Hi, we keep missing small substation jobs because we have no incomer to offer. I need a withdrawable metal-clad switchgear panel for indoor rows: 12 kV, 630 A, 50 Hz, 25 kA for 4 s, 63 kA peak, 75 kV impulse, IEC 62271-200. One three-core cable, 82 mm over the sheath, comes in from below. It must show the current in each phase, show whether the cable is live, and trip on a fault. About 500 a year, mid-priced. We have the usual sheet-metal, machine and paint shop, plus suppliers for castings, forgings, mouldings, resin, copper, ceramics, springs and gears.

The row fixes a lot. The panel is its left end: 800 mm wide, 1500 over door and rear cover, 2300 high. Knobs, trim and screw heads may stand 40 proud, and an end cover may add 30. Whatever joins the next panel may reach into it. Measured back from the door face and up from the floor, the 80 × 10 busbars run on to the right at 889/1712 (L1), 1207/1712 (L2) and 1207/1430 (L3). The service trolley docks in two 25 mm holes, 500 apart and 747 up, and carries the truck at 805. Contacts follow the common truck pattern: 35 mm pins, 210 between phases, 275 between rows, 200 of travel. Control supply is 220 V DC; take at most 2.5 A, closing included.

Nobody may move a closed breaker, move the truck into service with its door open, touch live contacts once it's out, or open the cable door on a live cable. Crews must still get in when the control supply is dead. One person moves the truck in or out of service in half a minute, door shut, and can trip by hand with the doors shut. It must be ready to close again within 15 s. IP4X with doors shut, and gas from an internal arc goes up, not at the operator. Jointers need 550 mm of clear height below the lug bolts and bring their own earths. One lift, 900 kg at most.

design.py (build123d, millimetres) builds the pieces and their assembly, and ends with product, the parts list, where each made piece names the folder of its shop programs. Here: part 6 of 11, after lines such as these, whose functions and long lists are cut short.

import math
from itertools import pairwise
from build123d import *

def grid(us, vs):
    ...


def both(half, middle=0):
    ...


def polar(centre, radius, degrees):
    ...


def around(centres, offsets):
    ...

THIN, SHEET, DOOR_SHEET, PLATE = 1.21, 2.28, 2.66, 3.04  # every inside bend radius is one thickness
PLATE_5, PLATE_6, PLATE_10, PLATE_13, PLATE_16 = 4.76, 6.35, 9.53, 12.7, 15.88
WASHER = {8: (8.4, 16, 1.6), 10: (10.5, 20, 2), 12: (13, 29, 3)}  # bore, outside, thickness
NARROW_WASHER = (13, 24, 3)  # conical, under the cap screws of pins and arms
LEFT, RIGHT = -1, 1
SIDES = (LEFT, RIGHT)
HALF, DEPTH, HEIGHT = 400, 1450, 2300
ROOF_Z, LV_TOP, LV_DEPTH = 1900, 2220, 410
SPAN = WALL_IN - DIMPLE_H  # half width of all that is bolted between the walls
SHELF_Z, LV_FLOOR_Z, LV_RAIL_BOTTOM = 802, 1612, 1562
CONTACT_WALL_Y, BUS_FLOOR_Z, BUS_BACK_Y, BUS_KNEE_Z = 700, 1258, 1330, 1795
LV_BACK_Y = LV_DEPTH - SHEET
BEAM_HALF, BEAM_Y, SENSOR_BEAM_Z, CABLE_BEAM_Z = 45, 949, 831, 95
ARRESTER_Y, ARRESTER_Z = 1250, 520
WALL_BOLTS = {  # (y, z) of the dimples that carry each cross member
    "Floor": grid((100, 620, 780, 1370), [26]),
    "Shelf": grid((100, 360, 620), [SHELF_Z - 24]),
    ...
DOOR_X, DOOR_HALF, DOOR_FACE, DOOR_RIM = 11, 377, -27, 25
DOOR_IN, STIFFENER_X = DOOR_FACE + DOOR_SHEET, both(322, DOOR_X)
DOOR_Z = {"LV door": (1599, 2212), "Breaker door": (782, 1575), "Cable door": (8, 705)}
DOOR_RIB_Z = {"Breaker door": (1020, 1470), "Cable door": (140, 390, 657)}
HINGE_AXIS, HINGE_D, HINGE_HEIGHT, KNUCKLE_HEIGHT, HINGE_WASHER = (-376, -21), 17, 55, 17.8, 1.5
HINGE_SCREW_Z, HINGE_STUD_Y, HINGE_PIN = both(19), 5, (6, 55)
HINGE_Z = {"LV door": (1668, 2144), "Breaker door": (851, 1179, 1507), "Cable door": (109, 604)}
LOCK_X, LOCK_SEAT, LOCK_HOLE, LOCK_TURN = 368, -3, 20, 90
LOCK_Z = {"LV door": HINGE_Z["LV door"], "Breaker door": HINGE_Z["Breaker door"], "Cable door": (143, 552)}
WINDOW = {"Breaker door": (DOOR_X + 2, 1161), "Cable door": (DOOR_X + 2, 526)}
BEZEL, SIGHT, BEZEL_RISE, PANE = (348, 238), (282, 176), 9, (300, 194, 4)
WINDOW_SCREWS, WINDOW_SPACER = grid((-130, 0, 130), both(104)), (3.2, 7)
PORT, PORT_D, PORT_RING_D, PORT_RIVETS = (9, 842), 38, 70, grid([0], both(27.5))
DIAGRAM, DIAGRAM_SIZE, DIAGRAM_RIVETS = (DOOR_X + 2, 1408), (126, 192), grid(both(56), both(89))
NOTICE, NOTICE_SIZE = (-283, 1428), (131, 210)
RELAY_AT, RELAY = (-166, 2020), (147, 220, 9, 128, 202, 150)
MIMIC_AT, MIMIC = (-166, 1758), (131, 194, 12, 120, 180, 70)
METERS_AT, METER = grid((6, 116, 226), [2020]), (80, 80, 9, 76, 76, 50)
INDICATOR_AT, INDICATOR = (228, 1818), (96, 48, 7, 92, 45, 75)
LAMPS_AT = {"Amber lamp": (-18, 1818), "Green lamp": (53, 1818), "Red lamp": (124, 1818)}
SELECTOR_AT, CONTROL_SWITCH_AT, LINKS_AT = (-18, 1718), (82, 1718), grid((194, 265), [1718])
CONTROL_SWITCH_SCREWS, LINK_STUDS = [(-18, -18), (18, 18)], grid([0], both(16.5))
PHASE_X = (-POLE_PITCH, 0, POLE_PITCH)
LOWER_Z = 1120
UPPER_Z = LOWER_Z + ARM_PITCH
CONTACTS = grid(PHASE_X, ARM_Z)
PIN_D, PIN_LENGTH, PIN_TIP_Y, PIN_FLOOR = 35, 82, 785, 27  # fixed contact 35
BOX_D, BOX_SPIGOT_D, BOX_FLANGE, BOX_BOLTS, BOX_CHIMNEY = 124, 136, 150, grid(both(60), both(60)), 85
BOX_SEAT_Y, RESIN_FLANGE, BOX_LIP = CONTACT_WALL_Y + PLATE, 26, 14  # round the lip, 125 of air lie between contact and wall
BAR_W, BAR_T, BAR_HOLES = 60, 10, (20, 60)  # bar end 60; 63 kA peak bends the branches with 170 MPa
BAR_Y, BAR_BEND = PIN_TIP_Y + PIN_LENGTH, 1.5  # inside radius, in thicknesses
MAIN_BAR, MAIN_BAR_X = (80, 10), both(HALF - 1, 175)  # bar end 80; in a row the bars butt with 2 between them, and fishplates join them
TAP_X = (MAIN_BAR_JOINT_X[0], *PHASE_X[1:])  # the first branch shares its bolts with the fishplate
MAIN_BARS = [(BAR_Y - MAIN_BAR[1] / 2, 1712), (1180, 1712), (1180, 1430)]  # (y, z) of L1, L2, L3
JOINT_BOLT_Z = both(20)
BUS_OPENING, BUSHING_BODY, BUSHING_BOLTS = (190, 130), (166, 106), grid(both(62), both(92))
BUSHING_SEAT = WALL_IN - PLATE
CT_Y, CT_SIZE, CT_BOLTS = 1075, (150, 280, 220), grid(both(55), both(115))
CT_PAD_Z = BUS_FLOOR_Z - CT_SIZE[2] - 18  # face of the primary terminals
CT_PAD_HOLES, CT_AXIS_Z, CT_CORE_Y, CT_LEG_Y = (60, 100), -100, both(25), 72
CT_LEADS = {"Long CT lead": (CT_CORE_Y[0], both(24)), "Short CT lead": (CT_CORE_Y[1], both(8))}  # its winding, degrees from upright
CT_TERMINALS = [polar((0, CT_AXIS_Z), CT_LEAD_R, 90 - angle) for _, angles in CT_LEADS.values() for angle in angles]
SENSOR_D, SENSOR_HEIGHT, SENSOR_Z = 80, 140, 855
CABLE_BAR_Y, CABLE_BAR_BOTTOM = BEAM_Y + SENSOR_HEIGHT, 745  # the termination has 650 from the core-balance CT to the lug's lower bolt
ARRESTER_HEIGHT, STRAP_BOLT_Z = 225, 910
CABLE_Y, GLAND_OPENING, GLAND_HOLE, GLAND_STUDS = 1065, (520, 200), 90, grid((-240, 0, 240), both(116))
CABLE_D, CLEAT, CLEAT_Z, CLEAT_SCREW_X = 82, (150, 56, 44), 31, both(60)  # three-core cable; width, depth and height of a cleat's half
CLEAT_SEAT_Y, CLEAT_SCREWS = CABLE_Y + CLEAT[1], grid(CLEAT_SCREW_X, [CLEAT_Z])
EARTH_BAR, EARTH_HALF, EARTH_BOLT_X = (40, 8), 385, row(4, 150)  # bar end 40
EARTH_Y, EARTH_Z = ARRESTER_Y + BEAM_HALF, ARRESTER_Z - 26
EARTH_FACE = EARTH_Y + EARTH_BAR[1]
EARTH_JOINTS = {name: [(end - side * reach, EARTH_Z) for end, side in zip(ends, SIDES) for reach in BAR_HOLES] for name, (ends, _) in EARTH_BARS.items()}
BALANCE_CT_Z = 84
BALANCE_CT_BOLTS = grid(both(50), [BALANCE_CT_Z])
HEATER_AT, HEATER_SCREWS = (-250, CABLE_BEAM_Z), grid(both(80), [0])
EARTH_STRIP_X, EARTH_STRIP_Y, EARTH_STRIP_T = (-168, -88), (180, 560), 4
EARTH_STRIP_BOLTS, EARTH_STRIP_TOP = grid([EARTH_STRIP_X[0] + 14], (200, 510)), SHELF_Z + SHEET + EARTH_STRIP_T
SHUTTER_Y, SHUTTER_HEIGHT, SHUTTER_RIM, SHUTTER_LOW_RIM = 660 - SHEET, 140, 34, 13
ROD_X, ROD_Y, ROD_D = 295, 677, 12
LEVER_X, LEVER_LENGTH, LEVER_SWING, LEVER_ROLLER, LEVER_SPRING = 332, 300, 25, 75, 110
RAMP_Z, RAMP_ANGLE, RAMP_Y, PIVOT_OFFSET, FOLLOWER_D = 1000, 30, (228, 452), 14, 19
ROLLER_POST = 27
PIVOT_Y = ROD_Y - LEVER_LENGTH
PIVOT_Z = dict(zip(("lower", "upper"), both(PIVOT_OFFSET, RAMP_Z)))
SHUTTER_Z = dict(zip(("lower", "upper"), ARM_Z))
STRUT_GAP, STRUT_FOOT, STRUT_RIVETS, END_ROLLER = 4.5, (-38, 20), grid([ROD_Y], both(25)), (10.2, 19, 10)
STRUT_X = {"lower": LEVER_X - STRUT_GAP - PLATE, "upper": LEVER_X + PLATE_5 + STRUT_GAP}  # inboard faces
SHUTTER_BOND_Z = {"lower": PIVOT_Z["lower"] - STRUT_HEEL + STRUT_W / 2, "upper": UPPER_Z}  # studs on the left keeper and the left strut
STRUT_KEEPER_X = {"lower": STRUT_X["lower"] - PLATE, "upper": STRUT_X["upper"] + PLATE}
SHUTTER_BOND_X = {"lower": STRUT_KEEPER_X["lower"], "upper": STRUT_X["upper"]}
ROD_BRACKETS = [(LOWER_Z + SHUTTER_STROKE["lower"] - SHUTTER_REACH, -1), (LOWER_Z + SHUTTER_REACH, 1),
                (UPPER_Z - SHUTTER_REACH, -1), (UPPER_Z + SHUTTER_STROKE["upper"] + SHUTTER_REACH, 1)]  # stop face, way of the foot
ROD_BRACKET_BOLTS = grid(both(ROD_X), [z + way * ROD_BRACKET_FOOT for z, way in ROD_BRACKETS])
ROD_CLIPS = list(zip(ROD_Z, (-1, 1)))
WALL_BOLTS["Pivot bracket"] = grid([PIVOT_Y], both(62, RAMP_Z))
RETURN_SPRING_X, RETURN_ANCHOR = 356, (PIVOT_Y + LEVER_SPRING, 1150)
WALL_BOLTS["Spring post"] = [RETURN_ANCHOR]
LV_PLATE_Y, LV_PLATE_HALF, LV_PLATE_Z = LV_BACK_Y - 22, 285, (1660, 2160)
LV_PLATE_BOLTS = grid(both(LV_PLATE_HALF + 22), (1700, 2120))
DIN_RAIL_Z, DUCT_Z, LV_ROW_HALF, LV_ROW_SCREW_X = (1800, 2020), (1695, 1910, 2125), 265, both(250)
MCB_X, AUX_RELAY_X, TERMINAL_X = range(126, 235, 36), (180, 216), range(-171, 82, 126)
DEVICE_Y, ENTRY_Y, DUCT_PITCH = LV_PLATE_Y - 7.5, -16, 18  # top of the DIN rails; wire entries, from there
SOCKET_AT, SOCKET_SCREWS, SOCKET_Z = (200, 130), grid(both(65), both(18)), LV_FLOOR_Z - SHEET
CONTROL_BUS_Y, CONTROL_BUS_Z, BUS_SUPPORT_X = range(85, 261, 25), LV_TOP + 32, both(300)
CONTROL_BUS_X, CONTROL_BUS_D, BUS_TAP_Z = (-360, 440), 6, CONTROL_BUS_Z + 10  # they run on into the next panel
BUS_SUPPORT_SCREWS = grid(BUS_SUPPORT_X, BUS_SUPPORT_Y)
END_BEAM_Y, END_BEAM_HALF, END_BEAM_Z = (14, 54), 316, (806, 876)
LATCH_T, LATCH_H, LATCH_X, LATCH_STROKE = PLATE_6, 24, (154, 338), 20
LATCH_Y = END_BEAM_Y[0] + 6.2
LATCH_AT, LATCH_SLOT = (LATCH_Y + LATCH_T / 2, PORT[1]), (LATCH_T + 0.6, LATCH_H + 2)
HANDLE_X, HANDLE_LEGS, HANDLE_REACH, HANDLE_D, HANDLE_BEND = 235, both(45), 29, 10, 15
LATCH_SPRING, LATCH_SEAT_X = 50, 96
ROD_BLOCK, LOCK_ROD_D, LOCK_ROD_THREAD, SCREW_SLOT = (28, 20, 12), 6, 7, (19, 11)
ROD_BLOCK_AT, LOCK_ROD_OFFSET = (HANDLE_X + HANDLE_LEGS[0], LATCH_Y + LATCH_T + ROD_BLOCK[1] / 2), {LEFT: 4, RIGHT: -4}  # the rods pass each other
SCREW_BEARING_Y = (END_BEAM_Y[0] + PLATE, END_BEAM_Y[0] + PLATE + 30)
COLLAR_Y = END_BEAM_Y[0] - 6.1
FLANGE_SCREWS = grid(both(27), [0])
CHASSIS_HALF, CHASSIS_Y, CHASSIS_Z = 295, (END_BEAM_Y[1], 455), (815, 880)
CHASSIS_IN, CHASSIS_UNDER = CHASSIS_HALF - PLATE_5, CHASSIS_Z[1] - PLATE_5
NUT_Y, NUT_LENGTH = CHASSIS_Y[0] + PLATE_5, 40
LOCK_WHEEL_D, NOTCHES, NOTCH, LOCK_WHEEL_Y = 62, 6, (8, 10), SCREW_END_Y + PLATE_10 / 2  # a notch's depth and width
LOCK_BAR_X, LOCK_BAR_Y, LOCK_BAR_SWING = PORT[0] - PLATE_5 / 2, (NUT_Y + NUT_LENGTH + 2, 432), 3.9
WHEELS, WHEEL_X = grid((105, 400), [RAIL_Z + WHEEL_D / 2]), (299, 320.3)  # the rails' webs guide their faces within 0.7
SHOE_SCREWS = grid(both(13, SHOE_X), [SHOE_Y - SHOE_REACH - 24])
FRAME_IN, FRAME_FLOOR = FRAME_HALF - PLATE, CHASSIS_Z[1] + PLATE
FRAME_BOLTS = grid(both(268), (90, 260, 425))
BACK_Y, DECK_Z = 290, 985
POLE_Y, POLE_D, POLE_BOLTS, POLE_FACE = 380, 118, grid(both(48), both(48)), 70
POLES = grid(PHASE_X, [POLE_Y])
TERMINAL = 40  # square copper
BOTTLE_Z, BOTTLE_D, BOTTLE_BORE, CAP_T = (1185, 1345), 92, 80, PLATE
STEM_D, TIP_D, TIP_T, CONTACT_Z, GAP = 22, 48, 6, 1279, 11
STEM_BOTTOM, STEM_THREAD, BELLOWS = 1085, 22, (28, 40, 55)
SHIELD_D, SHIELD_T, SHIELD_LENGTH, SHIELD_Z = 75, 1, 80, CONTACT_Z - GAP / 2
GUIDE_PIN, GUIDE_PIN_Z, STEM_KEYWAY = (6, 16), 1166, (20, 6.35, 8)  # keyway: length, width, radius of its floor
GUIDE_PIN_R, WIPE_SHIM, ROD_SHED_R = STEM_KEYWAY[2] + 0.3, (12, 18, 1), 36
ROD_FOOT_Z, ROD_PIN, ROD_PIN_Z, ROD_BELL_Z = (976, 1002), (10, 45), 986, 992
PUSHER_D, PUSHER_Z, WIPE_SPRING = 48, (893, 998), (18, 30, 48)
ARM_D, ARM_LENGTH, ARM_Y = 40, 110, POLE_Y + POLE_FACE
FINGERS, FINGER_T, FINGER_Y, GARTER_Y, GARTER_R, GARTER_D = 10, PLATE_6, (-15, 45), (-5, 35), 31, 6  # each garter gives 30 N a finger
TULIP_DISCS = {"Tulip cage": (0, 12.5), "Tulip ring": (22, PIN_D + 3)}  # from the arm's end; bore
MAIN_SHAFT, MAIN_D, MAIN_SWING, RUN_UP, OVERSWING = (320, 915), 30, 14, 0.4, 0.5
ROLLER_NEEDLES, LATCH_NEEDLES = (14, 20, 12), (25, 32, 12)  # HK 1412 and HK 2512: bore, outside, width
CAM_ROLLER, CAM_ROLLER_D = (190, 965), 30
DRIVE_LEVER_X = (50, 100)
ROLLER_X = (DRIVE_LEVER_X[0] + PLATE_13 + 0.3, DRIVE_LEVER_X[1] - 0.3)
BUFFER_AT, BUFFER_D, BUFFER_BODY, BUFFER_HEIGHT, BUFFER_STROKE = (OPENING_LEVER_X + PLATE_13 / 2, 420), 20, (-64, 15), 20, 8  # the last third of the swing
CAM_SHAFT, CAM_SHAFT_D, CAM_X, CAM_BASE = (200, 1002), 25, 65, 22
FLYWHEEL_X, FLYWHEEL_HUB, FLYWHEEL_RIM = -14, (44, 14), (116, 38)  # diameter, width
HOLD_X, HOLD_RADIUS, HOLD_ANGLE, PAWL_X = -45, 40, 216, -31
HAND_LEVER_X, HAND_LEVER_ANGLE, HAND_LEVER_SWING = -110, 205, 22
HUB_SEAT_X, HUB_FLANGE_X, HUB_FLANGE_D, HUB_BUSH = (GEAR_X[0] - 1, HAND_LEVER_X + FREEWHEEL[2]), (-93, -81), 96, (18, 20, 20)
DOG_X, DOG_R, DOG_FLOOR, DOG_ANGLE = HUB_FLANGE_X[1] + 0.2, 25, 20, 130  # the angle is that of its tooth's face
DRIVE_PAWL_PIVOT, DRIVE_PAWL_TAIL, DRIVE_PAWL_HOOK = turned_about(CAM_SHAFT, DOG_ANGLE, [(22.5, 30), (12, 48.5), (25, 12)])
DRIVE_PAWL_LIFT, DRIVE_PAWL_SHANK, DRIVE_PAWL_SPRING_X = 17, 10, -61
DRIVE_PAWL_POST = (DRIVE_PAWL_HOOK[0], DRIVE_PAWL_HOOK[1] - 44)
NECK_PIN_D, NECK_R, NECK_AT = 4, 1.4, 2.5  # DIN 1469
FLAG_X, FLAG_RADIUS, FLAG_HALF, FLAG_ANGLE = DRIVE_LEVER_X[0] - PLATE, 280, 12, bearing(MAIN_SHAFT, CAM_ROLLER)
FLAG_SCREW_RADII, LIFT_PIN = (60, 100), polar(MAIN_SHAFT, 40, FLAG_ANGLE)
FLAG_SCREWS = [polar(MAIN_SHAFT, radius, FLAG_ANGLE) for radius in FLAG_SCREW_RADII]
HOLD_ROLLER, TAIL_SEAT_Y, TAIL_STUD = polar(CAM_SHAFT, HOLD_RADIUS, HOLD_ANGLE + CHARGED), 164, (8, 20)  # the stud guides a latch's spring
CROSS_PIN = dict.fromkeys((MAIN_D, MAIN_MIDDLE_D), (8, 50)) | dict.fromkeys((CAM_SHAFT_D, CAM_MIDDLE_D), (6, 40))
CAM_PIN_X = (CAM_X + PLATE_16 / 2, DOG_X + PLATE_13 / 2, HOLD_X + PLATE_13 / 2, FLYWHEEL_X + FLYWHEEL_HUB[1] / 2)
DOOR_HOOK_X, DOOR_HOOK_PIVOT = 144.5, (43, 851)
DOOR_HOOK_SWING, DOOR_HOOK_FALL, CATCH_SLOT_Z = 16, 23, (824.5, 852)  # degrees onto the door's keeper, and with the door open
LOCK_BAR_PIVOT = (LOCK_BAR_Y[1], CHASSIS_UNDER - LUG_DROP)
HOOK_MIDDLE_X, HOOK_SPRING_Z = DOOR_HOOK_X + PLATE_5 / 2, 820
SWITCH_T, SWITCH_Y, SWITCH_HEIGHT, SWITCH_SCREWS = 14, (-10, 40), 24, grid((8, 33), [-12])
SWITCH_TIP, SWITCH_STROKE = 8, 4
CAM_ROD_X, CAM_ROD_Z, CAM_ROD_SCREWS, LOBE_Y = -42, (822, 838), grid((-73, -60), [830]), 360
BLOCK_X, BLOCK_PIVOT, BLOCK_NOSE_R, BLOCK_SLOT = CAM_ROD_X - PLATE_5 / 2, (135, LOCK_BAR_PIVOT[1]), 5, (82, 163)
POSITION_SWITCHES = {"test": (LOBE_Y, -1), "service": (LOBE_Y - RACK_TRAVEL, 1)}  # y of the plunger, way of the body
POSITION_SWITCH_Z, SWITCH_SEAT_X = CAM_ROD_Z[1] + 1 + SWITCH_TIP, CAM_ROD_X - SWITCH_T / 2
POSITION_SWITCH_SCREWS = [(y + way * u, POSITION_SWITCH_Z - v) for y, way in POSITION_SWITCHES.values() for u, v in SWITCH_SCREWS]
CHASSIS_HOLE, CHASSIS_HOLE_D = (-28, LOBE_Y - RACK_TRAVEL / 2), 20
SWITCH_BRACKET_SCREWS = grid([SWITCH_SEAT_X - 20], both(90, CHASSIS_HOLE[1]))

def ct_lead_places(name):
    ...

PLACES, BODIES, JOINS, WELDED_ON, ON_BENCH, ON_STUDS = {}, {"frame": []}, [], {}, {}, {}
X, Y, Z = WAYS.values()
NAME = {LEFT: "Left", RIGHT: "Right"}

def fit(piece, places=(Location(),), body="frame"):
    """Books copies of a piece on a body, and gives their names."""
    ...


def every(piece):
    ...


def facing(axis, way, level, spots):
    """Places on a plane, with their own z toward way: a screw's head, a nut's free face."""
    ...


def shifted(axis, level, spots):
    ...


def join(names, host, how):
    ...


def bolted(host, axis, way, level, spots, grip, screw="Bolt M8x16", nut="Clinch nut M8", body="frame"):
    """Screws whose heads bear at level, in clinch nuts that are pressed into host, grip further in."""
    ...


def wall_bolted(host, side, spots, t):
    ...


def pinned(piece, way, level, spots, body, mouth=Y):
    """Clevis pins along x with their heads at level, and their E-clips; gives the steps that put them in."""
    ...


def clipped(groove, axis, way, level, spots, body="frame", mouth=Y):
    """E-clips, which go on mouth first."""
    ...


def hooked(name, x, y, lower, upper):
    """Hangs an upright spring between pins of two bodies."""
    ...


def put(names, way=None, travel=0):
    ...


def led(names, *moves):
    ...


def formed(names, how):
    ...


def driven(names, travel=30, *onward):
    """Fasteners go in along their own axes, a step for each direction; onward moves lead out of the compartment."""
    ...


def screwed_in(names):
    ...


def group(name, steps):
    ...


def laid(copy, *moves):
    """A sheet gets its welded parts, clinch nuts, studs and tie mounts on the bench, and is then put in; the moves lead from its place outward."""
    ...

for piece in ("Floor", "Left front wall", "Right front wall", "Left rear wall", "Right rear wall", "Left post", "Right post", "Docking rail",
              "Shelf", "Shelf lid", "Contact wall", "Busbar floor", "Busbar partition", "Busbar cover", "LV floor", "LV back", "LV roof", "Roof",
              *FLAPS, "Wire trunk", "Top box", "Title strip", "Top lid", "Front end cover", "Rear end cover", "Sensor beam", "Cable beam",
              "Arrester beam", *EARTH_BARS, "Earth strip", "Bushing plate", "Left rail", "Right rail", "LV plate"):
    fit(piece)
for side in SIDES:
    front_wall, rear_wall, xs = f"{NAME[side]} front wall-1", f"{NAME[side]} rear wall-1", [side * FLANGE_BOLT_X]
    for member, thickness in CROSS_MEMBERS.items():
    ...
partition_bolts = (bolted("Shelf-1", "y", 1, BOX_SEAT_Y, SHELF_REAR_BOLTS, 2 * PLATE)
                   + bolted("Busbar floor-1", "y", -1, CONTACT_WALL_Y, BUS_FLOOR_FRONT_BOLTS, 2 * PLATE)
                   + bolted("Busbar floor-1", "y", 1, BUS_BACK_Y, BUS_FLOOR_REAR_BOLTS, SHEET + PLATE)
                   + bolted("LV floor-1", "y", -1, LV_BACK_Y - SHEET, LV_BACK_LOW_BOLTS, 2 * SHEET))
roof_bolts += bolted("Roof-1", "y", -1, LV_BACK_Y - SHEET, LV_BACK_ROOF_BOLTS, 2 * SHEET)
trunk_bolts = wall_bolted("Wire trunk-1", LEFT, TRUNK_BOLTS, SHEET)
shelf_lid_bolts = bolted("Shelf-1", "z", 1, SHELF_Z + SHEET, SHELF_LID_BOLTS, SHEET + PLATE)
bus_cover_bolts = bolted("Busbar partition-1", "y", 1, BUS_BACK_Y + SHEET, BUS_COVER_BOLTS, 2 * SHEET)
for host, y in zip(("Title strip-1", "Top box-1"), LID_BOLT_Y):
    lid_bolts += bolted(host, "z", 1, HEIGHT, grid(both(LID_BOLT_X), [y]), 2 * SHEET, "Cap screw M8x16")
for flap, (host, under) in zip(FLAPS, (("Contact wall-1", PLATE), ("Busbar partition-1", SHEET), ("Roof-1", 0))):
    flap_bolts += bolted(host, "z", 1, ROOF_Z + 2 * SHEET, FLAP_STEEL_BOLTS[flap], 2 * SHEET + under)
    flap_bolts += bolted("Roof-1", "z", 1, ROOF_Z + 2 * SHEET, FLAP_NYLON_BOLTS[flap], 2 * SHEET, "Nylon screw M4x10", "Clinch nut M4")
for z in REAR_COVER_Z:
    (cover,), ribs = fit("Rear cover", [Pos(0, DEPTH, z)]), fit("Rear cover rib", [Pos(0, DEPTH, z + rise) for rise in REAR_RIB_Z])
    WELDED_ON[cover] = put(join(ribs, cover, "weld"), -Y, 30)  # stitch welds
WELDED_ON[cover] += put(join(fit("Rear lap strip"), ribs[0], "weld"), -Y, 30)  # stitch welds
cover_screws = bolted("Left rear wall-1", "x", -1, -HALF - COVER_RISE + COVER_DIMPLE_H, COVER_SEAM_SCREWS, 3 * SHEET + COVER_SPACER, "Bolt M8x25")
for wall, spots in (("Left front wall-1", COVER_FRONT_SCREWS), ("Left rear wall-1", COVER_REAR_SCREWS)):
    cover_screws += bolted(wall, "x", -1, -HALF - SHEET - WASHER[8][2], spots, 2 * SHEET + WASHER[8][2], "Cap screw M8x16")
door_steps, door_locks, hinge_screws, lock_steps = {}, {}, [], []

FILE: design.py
for door in DOOR_Z:
    (leaf,), hinges = fit(door, body=door), [Pos(*HINGE_AXIS, z) for z in HINGE_Z[door]]
    steps = (put(leaf) + put(join(fit(f"{door} stiffener", [Pos(x, 0, 0) for x in STIFFENER_X], door), leaf, "weld"), Y, 30)  # spot welds
             + put(fit("Hinge knuckle", hinges, door), -X, 30)
             + driven(fit("Nut M6", [Pos(DOOR_X - DOOR_HALF + DOOR_SHEET, HINGE_AXIS[1] + HINGE_STUD_Y, z) * Rot(0, 90, 0) for z in HINGE_Z[door]], door), 15))
    for place, z in zip(hinges, HINGE_Z[door]):
        join(fit("Hinge pin", [place * Pos(0, 0, -HINGE_PIN[1] / 2)]), *fit("Hinge base", [place]), "press")
        fit("Hinge washer", [place * Pos(0, 0, dz) for dz in (-KNUCKLE_HEIGHT / 2 - HINGE_WASHER, KNUCKLE_HEIGHT / 2 + 0.1)])
        hinge_screws += fit("Cap screw M5x12", facing("y", 1, DOOR_SHEET + SHEET, around([(HINGE_AXIS[0], z)], grid([0], HINGE_SCREW_Z))))
    door_locks[door] = {}
    for k, z in enumerate(LOCK_Z[door], 1):
        lock, at = f"{door} lock {k}", [LOCK_X, DOOR_FACE, z]
        unit = join(fit("Lock collar", [Pos(*at)], door), leaf, "press") + fit("Lock bolt", [Pos(*at)], lock)  # it holds by barbs
        door_locks[door][lock] = (at, unit)
        lock_steps.append(put(unit, -Y, 60)[0] | {"turn": {"at": at, "axis": list(Y), "angle": LOCK_TURN}})
    if door in DOOR_RIB_Z:
        ribs = fit("Door rib", [Pos(0, 0, z) for z in DOOR_RIB_Z[door]], door)
        for host in (leaf, *every(f"{door} stiffener")):  # spot welds to the leaf, fillet welds at both ends
            join(ribs, host, "weld")
        steps[2:2] = put(ribs, Y, 30)
    if door in WINDOW:
        pane, bezel = (fit(piece, shifted("y", level, [WINDOW[door]]), door) for piece, level in (("Pane", DOOR_IN), ("Window bezel", DOOR_FACE)))
        spots, mesh_y = around([WINDOW[door]], WINDOW_SCREWS), DOOR_IN + PANE[2]
        steps += put(join(pane, leaf, "glue"), Y, 50) + put(bezel, -Y, 30)
        steps += driven(fit("Window spacer", facing("y", 1, DOOR_IN, spots), door), 50)
        steps += put(fit("Window mesh", shifted("y", mesh_y, [WINDOW[door]]), door), Y, 50)
        steps += driven(fit("Window screw", facing("y", 1, mesh_y + THIN, spots), door), 50)
    door_steps[door] = steps


def on_door(piece, spots, door="LV door"):
    return fit(piece, shifted("y", DOOR_FACE, spots), door)


door_steps["Breaker door"] += (
    put(on_door("Port ring", [PORT], "Breaker door") + on_door("Diagram plate", [DIAGRAM], "Breaker door")
        + join(on_door("Instruction plate", [NOTICE], "Breaker door")
               + on_door("Rating badge", [(DOOR_X, DOOR_Z["Breaker door"][1])], "Breaker door"), "Breaker door-1", "glue"), -Y, 30)
    + driven(fit("Plate rivet", facing("y", -1, DOOR_FACE - THIN, around([PORT], PORT_RIVETS) + around([DIAGRAM], DIAGRAM_RIVETS)), "Breaker door")))
for parts, clamp, spots in ((("Protection relay", "Relay screen", "Relay keypad"), "Relay clamp", [RELAY_AT]),
                            (("Mimic display", "Mimic face", "Mimic button"), "Mimic clamp", [MIMIC_AT]),
                            (("Ammeter", "Ammeter dial"), "Ammeter clamp", METERS_AT),
                            (("Live indicator", "Indicator button"), "Indicator clamp", [INDICATOR_AT])):
    for spot in spots:
        unit = [name for piece in parts for name in on_door(piece, [spot])]
        door_steps["LV door"] += put(unit, -Y, 200) + put(join(on_door(clamp, [spot]), unit[0], "clamp"), Y, 200)
door_steps["LV door"] += (
    put([name for lamp, spot in LAMPS_AT.items() for name in on_door(lamp, [spot])] + on_door("Protection link", LINKS_AT), -Y, 80)
    + put(on_door("Selector body", [SELECTOR_AT]) + on_door("Selector knob", [SELECTOR_AT], "selector"), -Y, 80)
    + driven(fit("Ring nut M22", facing("y", 1, DOOR_IN, [*LAMPS_AT.values(), SELECTOR_AT]), "LV door")
             + fit("Nut M8", facing("y", 1, DOOR_IN, around(LINKS_AT, LINK_STUDS)), "LV door"), 60)
    + put(on_door("Control switch body", [CONTROL_SWITCH_AT]), Y, 200)
    + put(join(on_door("Control switch plate", [CONTROL_SWITCH_AT]), "Control switch body-1", "clamp")
          + on_door("Control switch face", [CONTROL_SWITCH_AT]) + on_door("Control switch knob", [CONTROL_SWITCH_AT], "control switch"), -Y, 60))

# ---------------------------------------------------------------- Fixed primary circuit
box_steps, box_bolts = [], fit("Bolt M8x16", facing("y", -1, CONTACT_WALL_Y, around(CONTACTS, BOX_BOLTS)))
for x, z in CONTACTS[::-1]:
    (box,) = fit("Contact box", [Pos(x, BOX_SEAT_Y, z) * Rot(0, 180 * (z == LOWER_Z), 0)])
    inserts = fit("Insert M8", facing("y", -1, BOX_SEAT_Y, around([(x, z)], BOX_BOLTS))) + fit("Insert M12", facing("y", -1, BAR_Y + BAR_T, [(x, z)]))
    box_steps += group(f"cast {box}", put(join(inserts, box, "overmould")) + formed(box, "poured"))
    box_steps += led(f"@cast {box}", *((Y * 120, -X * 60, Z * 650) if z == UPPER_Z else [Y * 800]))
fit("Fixed contact", facing("y", -1, BAR_Y, CONTACTS))
pin_washers = fit("Narrow washer M12", facing("y", -1, BAR_Y - PIN_FLOOR, CONTACTS))
pin_screws = fit("Cap screw M12x60", facing("y", -1, BAR_Y - PIN_FLOOR - NARROW_WASHER[2], CONTACTS))

ct_steps = []
for x in PHASE_X:
    place = Pos(x, CT_Y, BUS_FLOOR_Z)
    (body,), (primary,) = fit("CT body", [place]), fit("CT primary", [place * Pos(0, 0, CT_AXIS_Z)])
    legs = join(fit("CT leg", [place, place * Rot(0, 0, 180)]), primary, "solder")
    terminals = [join([pad], leg, "solder")[0] for pad, leg in zip(fit("CT terminal", [place, place * Rot(0, 0, 180)]), legs)]
    rings = [place * Pos(0, y, CT_AXIS_Z) for y in CT_CORE_Y]
    cores, windings = fit("CT core", rings), fit("CT winding", rings)
    inserts = fit("Insert M10", facing("z", 1, BUS_FLOOR_Z, around([(x, CT_Y)], CT_BOLTS)))
    posts = fit("Insert M5", facing("y", 1, CT_Y + CT_SIZE[1] / 2, around([(x, BUS_FLOOR_Z)], CT_TERMINALS)))
    leads = [lead for piece, winding in zip(CT_LEADS, windings) for lead in join(fit(piece, [place * p for p in ct_lead_places(piece)]), winding, "solder")]
    for lead, post in zip(leads, posts):
        join([lead], post, "solder")
    join([primary, *legs, *terminals, *windings, *inserts, *posts, *leads], body, "overmould")
    steps = put(legs[0]) + put(primary, -Y, 60)
    for core, winding in zip(cores[::-1], windings[::-1]):
        steps += group(f"wound {core}", put(join([core], winding, "glue")) + formed(winding, "wound")) + put(f"@wound {core}", -Y, 150)
    steps += put(legs[1], -Y, 60) + put(terminals, -Z, 40) + put(leads, Z, 60) + driven(inserts + posts) + formed(body, "poured")
    ct_steps += group(f"cast {body}", steps) + put(f"@cast {body}", Y, 600)
ct_bolts = fit("Bolt M10x20", facing("z", 1, BUS_FLOOR_Z + PLATE, around(grid(PHASE_X, [CT_Y]), CT_BOLTS)))

bushing_steps, joint_washers, joint_bolts, joint_nuts = [], [], [], []
for k, (x, (y, z)) in enumerate(zip(PHASE_X, MAIN_BARS)):
    (bushing,) = fit("Wall bushing", [Pos(BUSHING_SEAT, y, z)])
    inserts = join(fit("Insert M8", facing("x", 1, BUSHING_SEAT, around([(y, z)], BUSHING_BOLTS))), bushing, "overmould")
    bushing_steps += group(f"cast {bushing}", put(inserts) + formed(bushing, "poured")) + put(f"@cast {bushing}", -X, 130)
    fit(f"Main bar L{k + 1}", [Pos(0, y, z)])
    fit(f"Branch bar L{k + 1}", [Pos(x, 0, 0)])
    front = y - MAIN_BAR[1] / 2 - BAR_T * (k > 0)
    rear, spots = front + MAIN_BAR[1] + BAR_T, around([(TAP_X[k], z)], grid([0], JOINT_BOLT_Z))
    joint_washers += fit("Conical washer M12", facing("y", -1, front, spots) + facing("y", 1, rear, spots))
    joint_bolts += fit("Bolt M12x40", facing("y", -1, front - WASHER[12][2], spots))
    joint_nuts += fit("Nut M12", facing("y", 1, rear + WASHER[12][2], spots))
bushing_bolts = fit("Bolt M8x16", facing("x", 1, HALF, around(MAIN_BARS, BUSHING_BOLTS)))
for piece in ("CT link bar", "Cable bar", "Arrester strap"):
    fit(piece, [Pos(x, 0, 0) for x in PHASE_X])
pads = grid(PHASE_X, [CT_Y + way * y for way in (-1, 1) for y in CT_PAD_HOLES])
sensors, arresters = grid(PHASE_X, [SENSOR_Z]), grid(PHASE_X, [ARRESTER_Y])
bar_steps = []
for axis, way, level, spots, length, onward in (("z", -1, CT_PAD_Z - BAR_T, pads, 30, X * 60), ("y", 1, CABLE_BAR_Y + BAR_T, sensors, 30, Y * 400),
                                                ("y", -1, BEAM_Y - PLATE, sensors, 25, -Z * 200)):
    bar_steps += driven(fit("Conical washer M12", facing(axis, way, level, spots)), 70, onward)
    bar_steps += driven(fit(f"Bolt M12x{length}", facing(axis, way, level + way * WASHER[12][2], spots)), 70, onward)
fit("Sensing insulator", facing("y", 1, BEAM_Y, sensors))
fit("Surge arrester", shifted("z", ARRESTER_Z, arresters))
arrester_nuts = fit("Nut M10", facing("z", -1, ARRESTER_Z - PLATE, arresters) + facing("z", 1, ARRESTER_Z + ARRESTER_HEIGHT + PLATE, arresters))
strap_bolts = fit("Bolt M8x25", facing("y", -1, CABLE_BAR_Y, grid(PHASE_X, [STRAP_BOLT_Z])))
strap_nuts = fit("Nut M8", facing("y", 1, CABLE_BAR_Y + BAR_T + PLATE, grid(PHASE_X, [STRAP_BOLT_Z])))
earth_bolts = bolted("Arrester beam-1", "y", 1, EARTH_FACE, grid(EARTH_BOLT_X, [EARTH_Z]), EARTH_BAR[1] + PLATE, "Bolt M8x20")
front, rear, spots = EARTH_Y - PLATE, EARTH_FACE + EARTH_BAR[1], EARTH_JOINTS["Earth coupler"][:2]
coupler_steps = (put("Earth coupler-1", X, 200) + driven(fit("Conical washer M12", facing("y", 1, rear, spots)), 10, -X * 60)
                 + driven(fit("Conical washer M12", facing("y", -1, front, spots)), 5, -Z * 60, -X * 60)
                 + driven(fit("Bolt M12x40", facing("y", 1, rear + WASHER[12][2], spots)), 50, -X * 60)
                 + driven(fit("Nut M12", facing("y", -1, front - WASHER[12][2], spots)), 22, -Z * 60, -X * 60))
strip_bolts = bolted("Shelf lid-1", "z", 1, EARTH_STRIP_TOP, EARTH_STRIP_BOLTS, SHEET + EARTH_STRIP_T)
fit("Core-balance CT", [Pos(0, CABLE_Y, BALANCE_CT_Z)])
balance_bolts = fit("Bolt M8x16", facing("y", -1, BEAM_Y - PLATE, BALANCE_CT_BOLTS))
fit("Heater", shifted("y", BEAM_Y, [HEATER_AT]))
heater_screws = fit("Cap screw M5x12", facing("y", 1, BEAM_Y + 4, around([HEATER_AT], HEATER_SCREWS)))
fit("Gland plate", [Pos(0, CABLE_Y, SHEET) * Rot(0, 0, angle) for angle in (180, 0)])
fit("Cable grommet", [Pos(0, CABLE_Y, SHEET)])
ON_BENCH["Floor-1"] += join(fit("Clinch stud M6", facing("z", 1, 0, around([(0, CABLE_Y)], GLAND_STUDS))), "Floor-1", "press")
gland_steps = []
for way, seat, reach in ((-1, SHEET + PLATE, CABLE_Y), (1, SHEET + 2 * PLATE, 200)):
    studs = [(x, CABLE_Y + y) for x, y in GLAND_STUDS if y * way > 0]
    gland_steps += driven(fit("Nut M6", facing("z", 1, seat, studs)), 30, Y * way * reach)
cleat_halves = fit("Cleat half", [Pos(0, CABLE_Y, CLEAT_Z) * Rot(0, 0, angle) for angle in (0, 180)])
cleat_steps = (put(fit("Cleat rail")) + [step for half in cleat_halves for step in put(half, -Y, 30)]
               + driven(fit("Cap screw M12x140", facing("y", -1, CABLE_Y - CLEAT[1], CLEAT_SCREWS)), 150)
               + driven(fit("Nut M12", facing("y", 1, CLEAT_SEAT_Y + PLATE, CLEAT_SCREWS))))

# ---------------------------------------------------------------- Shutters
lever_steps, rod_clips, shutter_drives, return_springs, shutter_steps, bonded = [], [], [], [], {}, {}
for name, z in SHUTTER_Z.items():
    body = f"{name} shutter"
    (shutter,) = fit(f"{name.title()} shutter", [Pos(0, 0, z)], body)
    places = [place for way in (-1, 1) for place in facing("z", way, z + way * SHUTTER_HEIGHT / 2, grid(both(ROD_X), [ROD_Y]))]
    steps = put(shutter) + driven(join(fit("Shutter bush", places, body), shutter, "snap"))
    for side in SIDES:
        (strut,) = fit(f"{name.title()} strut", [Pos(side * (STRUT_X[name] + PLATE / 2), 0, z)], body)
        WELDED_ON[strut] = put(join(fit("Strut keeper", [Pos(side * (STRUT_KEEPER_X[name] + PLATE / 2), 0, PIVOT_Z[name])], body), strut, "weld"), -Z, 60)
        if side == LEFT:
            bonded[name] = strut if name == "upper" else every("Strut keeper")[-1]
            stud = fit("Clinch stud M6", facing("x", side, side * SHUTTER_BOND_X[name], [(ROD_Y, SHUTTER_BOND_Z[name])]), body)
            ON_BENCH[strut] = join(stud, bonded[name], "press")
        steps += laid(strut, X * side * 20)
        steps += driven(fit("Strut rivet", facing("x", side, side * (STRUT_X[name] + PLATE), around([(0, z)], STRUT_RIVETS)), body))
    shutter_steps[name] = group(body, steps)
fit("Guide rod", shifted("z", 0, grid(both(ROD_X), [ROD_Y])))
fit("Rod bracket", [Pos(x, ROD_Y, z) * Rot(0, 180 * (way < 0), 0) for x in both(ROD_X) for z, way in ROD_BRACKETS])
rod_bolts = bolted("Contact wall-1", "y", -1, CONTACT_WALL_Y - PLATE, ROD_BRACKET_BOLTS, 2 * PLATE)
for z, way in ROD_CLIPS:
    rod_clips += clipped(10, "z", way, z, grid(both(ROD_X), [ROD_Y]))
for side in SIDES:
    (bracket,) = fit("Pivot bracket", [Pos(0, PIVOT_Y, RAMP_Z) * Rot(0, 0, 180 * (side == LEFT))])
    bracket_bolts = wall_bolted(bracket, side, WALL_BOLTS["Pivot bracket"], PLATE)
    steps, outboard = laid(bracket), LEVER_X + PLATE_5
    for name, z in PIVOT_Z.items():
        arm = f"{NAME[side].lower()} {name} lever"
        roller, stud, end = ([(PIVOT_Y + reach, z)] for reach in (LEVER_ROLLER, LEVER_SPRING, LEVER_LENGTH))
        toward = side * (1 if name == "upper" else -1)  # the side of the lever that the strut stands on
        face = side * (outboard if name == "upper" else LEVER_X)
        bench = (put(fit("Shutter lever", [Pos(side * (LEVER_X + PLATE_5 / 2), PIVOT_Y, z)], arm))
                 + driven(fit("Roller post", facing("x", -side, side * LEVER_X, roller), arm))
                 + driven(fit("Lock nut M8", facing("x", side, side * outboard, roller), arm)))
        rollers = fit("Cam follower", facing("x", -side, side * (LEVER_X - ROLLER_POST), roller), arm) + fit("Strut roller", facing("x", toward, face, end), arm)
        bench += driven(rollers) + pinned("Lever pin", -toward, face - toward * PLATE_5, end, arm)
        if name == "lower":
            bench += driven(fit("Spring stud", facing("x", side, side * outboard, stud), arm))
            bench += driven(fit("Lock nut M8", facing("x", -side, side * LEVER_X, stud), arm))
            return_springs.append(hooked("Shutter spring", side * RETURN_SPRING_X, RETURN_ANCHOR[0], arm, "frame"))
        steps += group(arm, bench) + put(f"@{arm}", -X * side, 90)
        steps += pinned("Pivot pin", -side, side * (LEVER_X - 0.2), [(PIVOT_Y, z)], "frame")
        shutter_drives.append((side, name, arm, *rollers))
    lever_steps += (group(f"levers on {bracket}", steps) + led(f"@levers on {bracket}", -Y * 60, -X * side * 150, -Y * 700) + driven(bracket_bolts)
                    + driven(fit("Spring post", facing("x", -side, side * SPAN, [RETURN_ANCHOR])), 120)
                    + driven(fit("Bolt M8x16", facing("x", side, side * (SPAN + SHEET), [RETURN_ANCHOR])))
                    + led(return_springs[-1]["copy"], Y * 30, Z * 50, -X * side * 150))

# ---------------------------------------------------------------- LV compartment
lv_plate_bolts = bolted("LV back-1", "y", -1, LV_BACK_Y - 2 * SHEET, LV_PLATE_BOLTS, 2 * SHEET)
fit("DIN rail", shifted("y", LV_PLATE_Y, grid([0], DIN_RAIL_Z)))
for duct, lid in zip(*(fit(piece, shifted("y", LV_PLATE_Y, grid([0], DUCT_Z))) for piece in ("Wire duct", "Duct lid"))):
    join([lid], duct, "clamp")
lv_screws = [screw for zs, t in ((DIN_RAIL_Z, 1), (DUCT_Z, 2)) for screw in fit("Pan screw M5x10", facing("y", -1, LV_PLATE_Y - t, grid(LV_ROW_SCREW_X, zs)))]
rail_devices = [name for piece, xs, rail in (("Terminal strip", TERMINAL_X, 0), ("Miniature breaker", MCB_X, 1), ("Auxiliary relay", AUX_RELAY_X, 0))
                for name in join(fit(piece, shifted("y", DEVICE_Y, grid(xs, [DIN_RAIL_Z[rail]]))), f"DIN rail-{rail + 1}", "clamp")]
fit("Control socket", shifted("z", SOCKET_Z, [SOCKET_AT]))
fit("Control plug", shifted("z", SOCKET_Z, [SOCKET_AT]), "plug")
socket_screws = fit("Pan screw M5x10", facing("z", 1, LV_FLOOR_Z, around([SOCKET_AT], SOCKET_SCREWS)))
fit("Control bus", facing("x", 1, CONTROL_BUS_X[0], grid(CONTROL_BUS_Y, [CONTROL_BUS_Z])))
for support in fit("Control bus clamp", [Pos(x, 0, 0) for x in BUS_SUPPORT_X]):
    join(every("Control bus"), support, "clamp")
support_screws = bolted("LV roof-1", "z", 1, LV_TOP + SHEET + 5, BUS_SUPPORT_SCREWS, 2 * SHEET + 5, "Cap screw M5x12", "Clinch nut M5")

# ---------------------------------------------------------------- Truck chassis
for piece in ("Chassis", "Earth shoe", "Left frame side", "Right frame side", "Frame back", "Fascia", "Coil plate"):
    fit(piece, body="truck")
frame_bolts = bolted("Chassis-1", "z", 1, FRAME_FLOOR, FRAME_BOLTS, PLATE + PLATE_5, body="truck")
beam_steps = (put(fit("End beam", body="end beam")) + put(fit("Screw bearing", shifted("y", SCREW_BEARING_Y[0], [PORT]), "end beam"), Y, 50)
              + driven(fit("Cap screw M6x12", facing("y", -1, END_BEAM_Y[0], around([PORT], FLANGE_SCREWS)), "end beam")))

beam_steps += put(fit("Cam rod", body="end beam"), Y, 50) + driven(fit("Cap screw M5x12", facing("y", -1, END_BEAM_Y[0], CAM_ROD_SCREWS), "end beam"))
hook_spring = {"copy": fit("Hook spring", facing("y", 1, SCREW_BEARING_Y[0], [(HOOK_MIDDLE_X, HOOK_SPRING_Z)]), "end beam")[0],
               "from": ["end beam", [HOOK_MIDDLE_X, SCREW_BEARING_Y[0], HOOK_SPRING_Z]], "to": ["door hook", [HOOK_MIDDLE_X, DOOR_HOOK_PIVOT[0], HOOK_SPRING_Z]]}
beam_steps[1:1] = (put(join(fit("Hook lug", [Pos(DOOR_HOOK_X - 0.2, *DOOR_HOOK_PIVOT)], "end beam"), "End beam-1", "weld"), Y, 30)  # fillet weld
                   + put(join(fit("Clinch stud M6", facing("y", 1, END_BEAM_Y[0], [(HOOK_MIDDLE_X, HOOK_SPRING_Z)]), "end beam"), "End beam-1", "press"), -Y, 20))
switch_steps, latch_springs = put(fit("Switch bracket", body="truck")), []
for name, (y, way) in POSITION_SWITCHES.items():
    place = Pos(CAM_ROD_X, y, POSITION_SWITCH_Z) * Rot(0, 180, 180 * (way < 0))
    plunger = fit("Switch plunger", [place * Pos(0, 0, -SWITCH_STROKE * (name == "test"))], f"{name} switch")
    switch_steps += put(fit("Limit switch", [place], "truck") + plunger, X, 30)
switch_steps += driven(fit("Cap screw M5x20", facing("x", 1, SWITCH_SEAT_X + SWITCH_T, POSITION_SWITCH_SCREWS), "truck"))
for side in SIDES:
    latch, seat = f"{NAME[side].lower()} latch", [(side * LATCH_SEAT_X, PORT[1])]
    legs = around([(side * HANDLE_X, PORT[1])], grid(HANDLE_LEGS, [0]))
    (spring,) = fit("Latch spring", facing("x", side, side * (LATCH_X[0] - LATCH_SPRING), [LATCH_AT]), "end beam")
    latch_springs.append({"copy": spring, "from": ["end beam", [side * (LATCH_X[0] - LATCH_SPRING), *LATCH_AT]],
                          "to": [latch, [side * LATCH_X[0], *LATCH_AT]]})
    (inner, outer), (x, y) = legs[::side], ROD_BLOCK_AT
    rod_steps = (put(fit("Rod block", [Pos(side * x, y, PORT[1]) * Rot(0, 0, 180 * (side == LEFT))], latch))
                 + driven(fit(f"{NAME[side]} lock rod", facing("x", -side, side * (x - ROD_BLOCK[0] / 2), [(y + LOCK_ROD_OFFSET[side], PORT[1])]), latch)))
    screws = (fit("Cap screw M5x40", facing("y", 1, y + ROD_BLOCK[1] / 2, [inner]), latch)
              + fit("Cap screw M5x20", facing("y", 1, LATCH_Y + LATCH_T, [outer]), latch))
    beam_steps += (put(fit("Latch handle", [Pos(side * HANDLE_X, END_BEAM_Y[0] - 0.1, PORT[1])], latch), -Y, 30)
                   + driven(fit("Latch bush", facing("y", 1, END_BEAM_Y[0] - 0.1, legs), latch), 50)
                   + put(fit("Latch bar", [Pos(side * HANDLE_X, *LATCH_AT) * Rot(0, 180 * (side == LEFT), 0)], latch), X * side, 200)
                   + led(spring, -X * side * 16, Y * 50) + put(fit("Spring seat", shifted("y", SCREW_BEARING_Y[0], seat), "end beam"), Y, 50)
                   + driven(fit("Cap screw M5x12", facing("y", -1, END_BEAM_Y[0], seat), "end beam"))
                   + group(f"{latch} rod", rod_steps) + led(f"@{latch} rod", X * side * 6, *[-Z * 4.5] * (side == RIGHT), Y * 60) + driven(screws, 50))
beam_steps += (driven([hook_spring["copy"]], 50)
               + put(fit("Door hook", [Pos(DOOR_HOOK_X, *DOOR_HOOK_PIVOT)], "door hook"), (0, *polar((0, 0), 1, -DOOR_HOOK_SWING)), 80)
               + pinned("Pivot pin", 1, DOOR_HOOK_X + PLATE_5 + 0.2, [DOOR_HOOK_PIVOT], "end beam", -Y))
lugs = [Pos(LOCK_BAR_X - 0.2, *LOCK_BAR_PIVOT), Pos(BLOCK_X - 0.2, *BLOCK_PIVOT)]
WELDED_ON["Chassis-1"] = put(join(fit("Hook lug", lugs, "truck"), "Chassis-1", "weld"), -Z, 80)  # fillet weld
chassis_steps, wheels = driven(fit("Chassis grommet", facing("z", 1, CHASSIS_Z[1], [CHASSIS_HOLE]), "truck")), []
for side in SIDES:
    for spot in WHEELS:
        wheel = f"wheel {len(wheels) + 1}"
        wheels.append((wheel, [side * WHEEL_X[0], *spot]))
        chassis_steps += (driven(fit("Wheel", facing("x", side, side * WHEEL_X[0], [spot]), wheel))
                          + driven(fit("Wheel axle", facing("x", side, side * CHASSIS_HALF, [spot]), "truck"), 45)
                          + driven(fit("Lock nut M10", facing("x", -side, side * CHASSIS_IN, [spot]), "truck")))
seat = shifted("z", CHASSIS_Z[1], [BUFFER_AT])
chassis_steps += (put(fit("Opening buffer", seat, "truck") + fit("Buffer plunger", seat, "buffer"), Z, 80)
                  + driven(fit("Thin nut M20", seat + facing("z", -1, CHASSIS_UNDER, [BUFFER_AT]), "truck"), 70)
                  + put(fit("Lock bar", [Pos(LOCK_BAR_X, 0, 0)], "lock bar"), -Z, 150)
                  + pinned("Pivot pin", 1, LOCK_BAR_X + PLATE_5 + 0.2, [LOCK_BAR_PIVOT], "truck", Z)
                  + put(fit("Lead nut", shifted("y", NUT_Y, [PORT]), "truck"), -Z, 80)
                  + driven(fit("Cap screw M6x16", facing("y", -1, CHASSIS_Y[0], around([PORT], FLANGE_SCREWS)), "truck"))
                  + screwed_in(fit("Lead screw", shifted("y", 0, [PORT]), "lead screw"))
                  + led(fit("Lock wheel", shifted("y", LOCK_WHEEL_Y, [PORT]), "lead screw"), Y * 15, -Z * 80)
                  + put(join(fit("Collar pin", [Pos(PORT[0], LOCK_WHEEL_Y, PORT[1] - 15)], "lead screw"), "Lead screw-1", "press"), -Z, 60)
                  + group("end beam", beam_steps) + put("@end beam", -Y, LOBE_Y + 50)
                  + led(fit("Closing block", body="closing block"), Z * 10, Y * 15, Z * 60)
                  + pinned("Pivot pin", 1, BLOCK_X + PLATE_5 + 0.2, [BLOCK_PIVOT], "truck", Z)
                  + group("position switches", switch_steps) + led("@position switches", -X * 17, -Z * 90)
                  + driven(fit("Pan screw M5x10", facing("z", 1, CHASSIS_Z[1], SWITCH_BRACKET_SCREWS), "truck"))
                  + put("Earth shoe-1", -Z, 80) + driven(bolted("Chassis-1", "z", -1, CHASSIS_UNDER - PLATE, SHOE_SCREWS, PLATE + PLATE_5, body="truck"))
                  + put(fit("Screw collar", shifted("y", COLLAR_Y, [PORT]), "lead screw"), -Y, 50)
                  + driven(join(fit("Collar pin", [Pos(PORT[0], COLLAR_Y, PORT[1] - 15)], "lead screw"), "Lead screw-1", "press"), 60))

# ---------------------------------------------------------------- Poles
pole_steps, pole_springs = [], []
for k, x in enumerate(PHASE_X, 1):
    axis, contact, pusher = Pos(x, POLE_Y, 0), f"contact {k}", f"pusher {k}"

    def on_pole(piece, z=0, body="truck", flip=0):
        return fit(piece, [axis * Pos(0, 0, z) * Rot(flip, 0, 0)], body)[0]

    housing, upper, lower, fixed_stem = map(on_pole, ("Pole housing", "Upper terminal", "Lower terminal", "Fixed stem"))
    tube, bellows, shield = on_pole("Ceramic tube"), on_pole("Bellows", BOTTLE_Z[0]), on_pole("Vapour shield", SHIELD_Z - SHIELD_LENGTH / 2)
    top_cap, bottom_cap = on_pole("Upper cap", BOTTLE_Z[1]), on_pole("Lower cap", BOTTLE_Z[0] - CAP_T)
    fixed_tip, moving_tip = on_pole("Contact tip", CONTACT_Z), on_pole("Contact tip", CONTACT_Z - GAP, contact, 180)
    cushion, guide = on_pole("Bottle cushion", BOTTLE_Z[0] - CAP_T), on_pole("Stem guide", LOWER_Z + TERMINAL / 2)
    band = on_pole("Contact band", LOWER_Z - TERMINAL / 2 + 15)
    stem, rod, stud, foot = (on_pole(piece, body=contact) for piece in ("Moving stem", "Pull rod", "Pull rod stud", "Pull rod foot"))
    cup, spring = on_pole("Pusher", body=pusher), on_pole("Contact spring", ROD_FOOT_Z[0] - WIPE_SPRING[2], pusher)
    cross_pin = join(fit("Pull rod pin", facing("y", 1, POLE_Y - ROD_PIN[1] / 2, [(x, ROD_PIN_Z)]), contact), foot, "press")
    inserts = fit("Insert M10", facing("z", -1, DECK_Z, around([(x, POLE_Y)], POLE_BOLTS)), "truck")
    shim = on_pole("Wipe shim", STEM_BOTTOM - WIPE_SHIM[2], contact)
    keys = [name for side in SIDES for name in fit("Guide pin", facing("x", side, x + side * GUIDE_PIN_R, [(POLE_Y, GUIDE_PIN_Z)]), "truck")]
    for names, host in (([top_cap, bottom_cap, shield], tube), ([fixed_stem], top_cap), ([fixed_tip], fixed_stem), ([moving_tip], stem)):
        join(names, host, "braze")
    join([bellows], bottom_cap, "weld")  # laser welded before the furnace, also to the moving stem
    join([upper, lower, cushion, guide, fixed_stem, *inserts, *keys], housing, "overmould")
    join([tube, top_cap, bottom_cap], cushion, "overmould")
    join([stud, foot], rod, "overmould")
    bottle = (put(bottom_cap) + group(f"shielded tube {k}", put(tube) + put(shield, Z, 130))
              + [step for name in (bellows, stem, moving_tip, f"@shielded tube {k}", fixed_tip, top_cap, fixed_stem) for step in put(name, Z, 200)])
    pole_steps += group(f"pole {k}", (
        group(f"interrupter {k}", bottle) + put(f"@interrupter {k}") + formed(cushion, "poured") + put(upper, Z, 40)
        + put(guide, -Z, 110) + put(band, -Z, 80) + put(lower, -Z, 80) + driven(inserts + keys) + formed(housing, "poured")
        + group(f"pull rod {k}", put([stud, foot]) + formed(rod, "poured") + put(spring, -Z, 20) + put(cup, -Z, 80) + driven(cross_pin, 60))
        + put(shim, -Z, 110) + put(f"@pull rod {k}", -Z, 140))) + put(f"@pole {k}", Z, 500)
    pole_springs += [{"copy": bellows, "from": ["truck", [x, POLE_Y, BOTTLE_Z[0]]], "to": [contact, [x, POLE_Y, BOTTLE_Z[0] + BELLOWS[2]]]},
                     {"copy": spring, "from": [pusher, [x, POLE_Y, ROD_FOOT_Z[0] - WIPE_SPRING[2]]], "to": [contact, [x, POLE_Y, ROD_FOOT_Z[0]]]}]
fit("Pusher bush", facing("z", 1, DECK_Z, POLES), "truck")
pole_bolts = fit("Bolt M10x20", facing("z", -1, DECK_Z - PLATE_5, around(POLES, POLE_BOLTS)), "truck")
arm_steps = []
for place in facing("y", 1, ARM_Y, CONTACTS):
    end = place * Pos(0, 0, ARM_LENGTH)
    (arm,) = fit("Contact arm", [place], "truck")
    cage, ring = (fit(piece, [end * Pos(0, 0, z)], "truck") for piece, (z, _) in TULIP_DISCS.items())
    fingers = fit("Tulip finger", [end * Rot(0, 0, 360 * k / FINGERS) for k in range(FINGERS)], "truck")
    garters = fit("Garter spring", [end * Pos(0, 0, z) for z in GARTER_Y], "truck")
    sleeve, steps = join(fit("Arm sleeve", [place], "truck"), arm, "glue"), put(arm) + put(cage, Y, 20)
    for k, finger in enumerate(fingers):
        steps += put(finger, [round(v, 4) for v in Plane(end * Rot(0, 0, 360 * k / FINGERS)).x_dir], 25)
        if k == 0:
            steps += put(ring, -X, 25)
    for garter in garters:
        join(fingers, garter, "clamp")
    steps += formed(garters, "wound") + put(sleeve, -Y, 170) + put(fit("Arm seal", [place], "truck"), -Y, 40)
    arm_steps += group(f"tulip on {arm}", steps) + put(f"@tulip on {arm}", Y, 200)
arm_washers = fit("Narrow washer M12", facing("y", 1, ARM_Y + ARM_LENGTH + SHEET, CONTACTS), "truck")
arm_screws = fit("Cap screw M12x140", facing("y", 1, ARM_Y + ARM_LENGTH + SHEET + NARROW_WASHER[2], CONTACTS), "truck")


# ---------------------------------------------------------------- Spring mechanism
def plate_at(piece, x, body):
    return fit(piece, [Pos(x, 0, 0)], body)[0]


def along_x(piece, x, spot, body, way=1):
    return fit(piece, facing("x", way, x, [spot]), body)[0]


def cross_pinned(hub, x, shaft, spot, d, body, way):
    """Slides a hub onto its shaft, and drives the pin in from above."""
    pin = fit(f"Cross pin {CROSS_PIN[d][0]}", [Pos(x, spot[0], spot[1] - CROSS_PIN[d][1] / 2)], body)
    return put(hub, X * way, 450) + driven(join(pin, shaft, "press"), 60)


def on_main_shaft(piece, x, t, way):
    return cross_pinned(plate_at(piece, x, "main shaft"), x + t / 2, "Main shaft-1", MAIN_SHAFT, MAIN_D, "main shaft", way)


def on_cam_shaft(piece, x, t, way):
    return cross_pinned(plate_at(piece, x, "cam shaft"), x + t / 2, "Cam shaft-1", CAM_SHAFT, CAM_SHAFT_D, "cam shaft", way)


def pressed(piece, x, spot, body, host, way=1):
    return join([along_x(piece, x, spot, body, way)], host, "press")


def rings(unit, x, spot, shaft, shaft_body, seat, seat_body):
    """The two rings of a bearing or freewheel, pressed onto the shaft and into the seat."""
    return pressed(f"{unit} inner", x, spot, shaft_body, shaft) + pressed(f"{unit} outer", x, spot, seat_body, seat)


def on_freewheel(seat, x, body):
    """Lever or wheel lies on the press's table and takes its freewheel; both then go onto the drive hub, pressed by the inner ring."""
    freewheel = rings("Freewheel", x, CAM_SHAFT, "Drive hub-1", "drive hub", seat, body)
    return group(f"{seat} with freewheel", put(seat) + put(freewheel, X, 30)) + put(f"@{seat} with freewheel", -X, 100)


fit("Main shaft", [Pos(0, *MAIN_SHAFT)], "main shaft")
fit("Cam shaft", [Pos(0, *CAM_SHAFT)], "cam shaft")
cam_roller = along_x("Cam roller", ROLLER_X[0], CAM_ROLLER, "main shaft")
roller_needles = [name for x, way in zip(ROLLER_X, SIDES)
                  for name in pressed("Needle bearing 14", x - way * ROLLER_NEEDLES[2], CAM_ROLLER, "main shaft", cam_roller, way)]
main_steps = (put("Main shaft-1") + on_main_shaft("Middle pole lever", -PLATE_16 / 2, PLATE_16, -1) + on_main_shaft("Drive lever", DRIVE_LEVER_X[0], PLATE_13, 1)
              + driven(pressed("Roller pin", sum(ROLLER_X) / 2, CAM_ROLLER, "main shaft", "Drive lever-1"), 200)
              + driven(pressed("Lift pin", DRIVE_LEVER_X[0] + PLATE_13, LIFT_PIN, "main shaft", "Drive lever-1", -1))
              + put(fit("Flag arm", [Pos(FLAG_X, *MAIN_SHAFT) * Rot(FLAG_ANGLE - 180, 0, 0)], "main shaft"), -Y, 200)
              + driven(fit("Cap screw M6x12", facing("x", -1, FLAG_X, FLAG_SCREWS), "main shaft"), 20)
              + group("cam roller", put(cam_roller) + driven(roller_needles)) + put("@cam roller", X, 200)
              + on_main_shaft("Drive lever", DRIVE_LEVER_X[1], PLATE_13, 1))
(flywheel,) = fit("Flywheel", [Pos(FLYWHEEL_X, *CAM_SHAFT)], "cam shaft")
hub, drive_pawl, neck_x = plate_at("Drive hub", 0, "drive hub"), plate_at("Drive pawl", DOG_X, "drive pawl"), DRIVE_PAWL_SPRING_X + NECK_AT
drive_pawl_spring = hooked("Drive pawl spring", DRIVE_PAWL_SPRING_X, DRIVE_PAWL_HOOK[0], "drive hub", "drive pawl")
hub_bushes = [name for x, way in zip((HUB_SEAT_X[0], HUB_FLANGE_X[1]), SIDES)
              for name in pressed("Hub bush", x - way * HUB_BUSH[2], CAM_SHAFT, "drive hub", hub, way)]
hub_steps = (put(hub) + driven(hub_bushes) + put(drive_pawl, X, 30) + driven(pressed("Drive pawl pin", HUB_FLANGE_X[1], DRIVE_PAWL_PIVOT, "drive hub", hub))
             + put(pressed("Short neck pin", neck_x, DRIVE_PAWL_HOOK, "drive pawl", drive_pawl, -1)
                   + pressed("Long neck pin", neck_x, DRIVE_PAWL_POST, "drive hub", hub, -1), X, 30)
             + on_freewheel(plate_at("Hand lever", HAND_LEVER_X, "hand lever"), HAND_LEVER_X, "hand lever"))
cam_steps = (put("Cam shaft-1") + on_cam_shaft("Hold arm", HOLD_X, PLATE_13, -1)
             + driven([along_x("Cam follower", HOLD_X + PLATE_13, HOLD_ROLLER, "cam shaft")])
             + driven([along_x("Nut M8", HOLD_X, HOLD_ROLLER, "cam shaft", -1)])
             + cross_pinned(flywheel, CAM_PIN_X[-1], "Cam shaft-1", CAM_SHAFT, CAM_SHAFT_D, "cam shaft", 1) + on_cam_shaft("Closing cam", CAM_X, PLATE_16, 1)
             + on_cam_shaft("Drive dog", DOG_X, PLATE_13, -1) + group("drive hub", hub_steps) + put("@drive hub", -X, 120)
             + led(drive_pawl_spring["copy"], X * 4, -Y * 60))
cheek_steps = {}
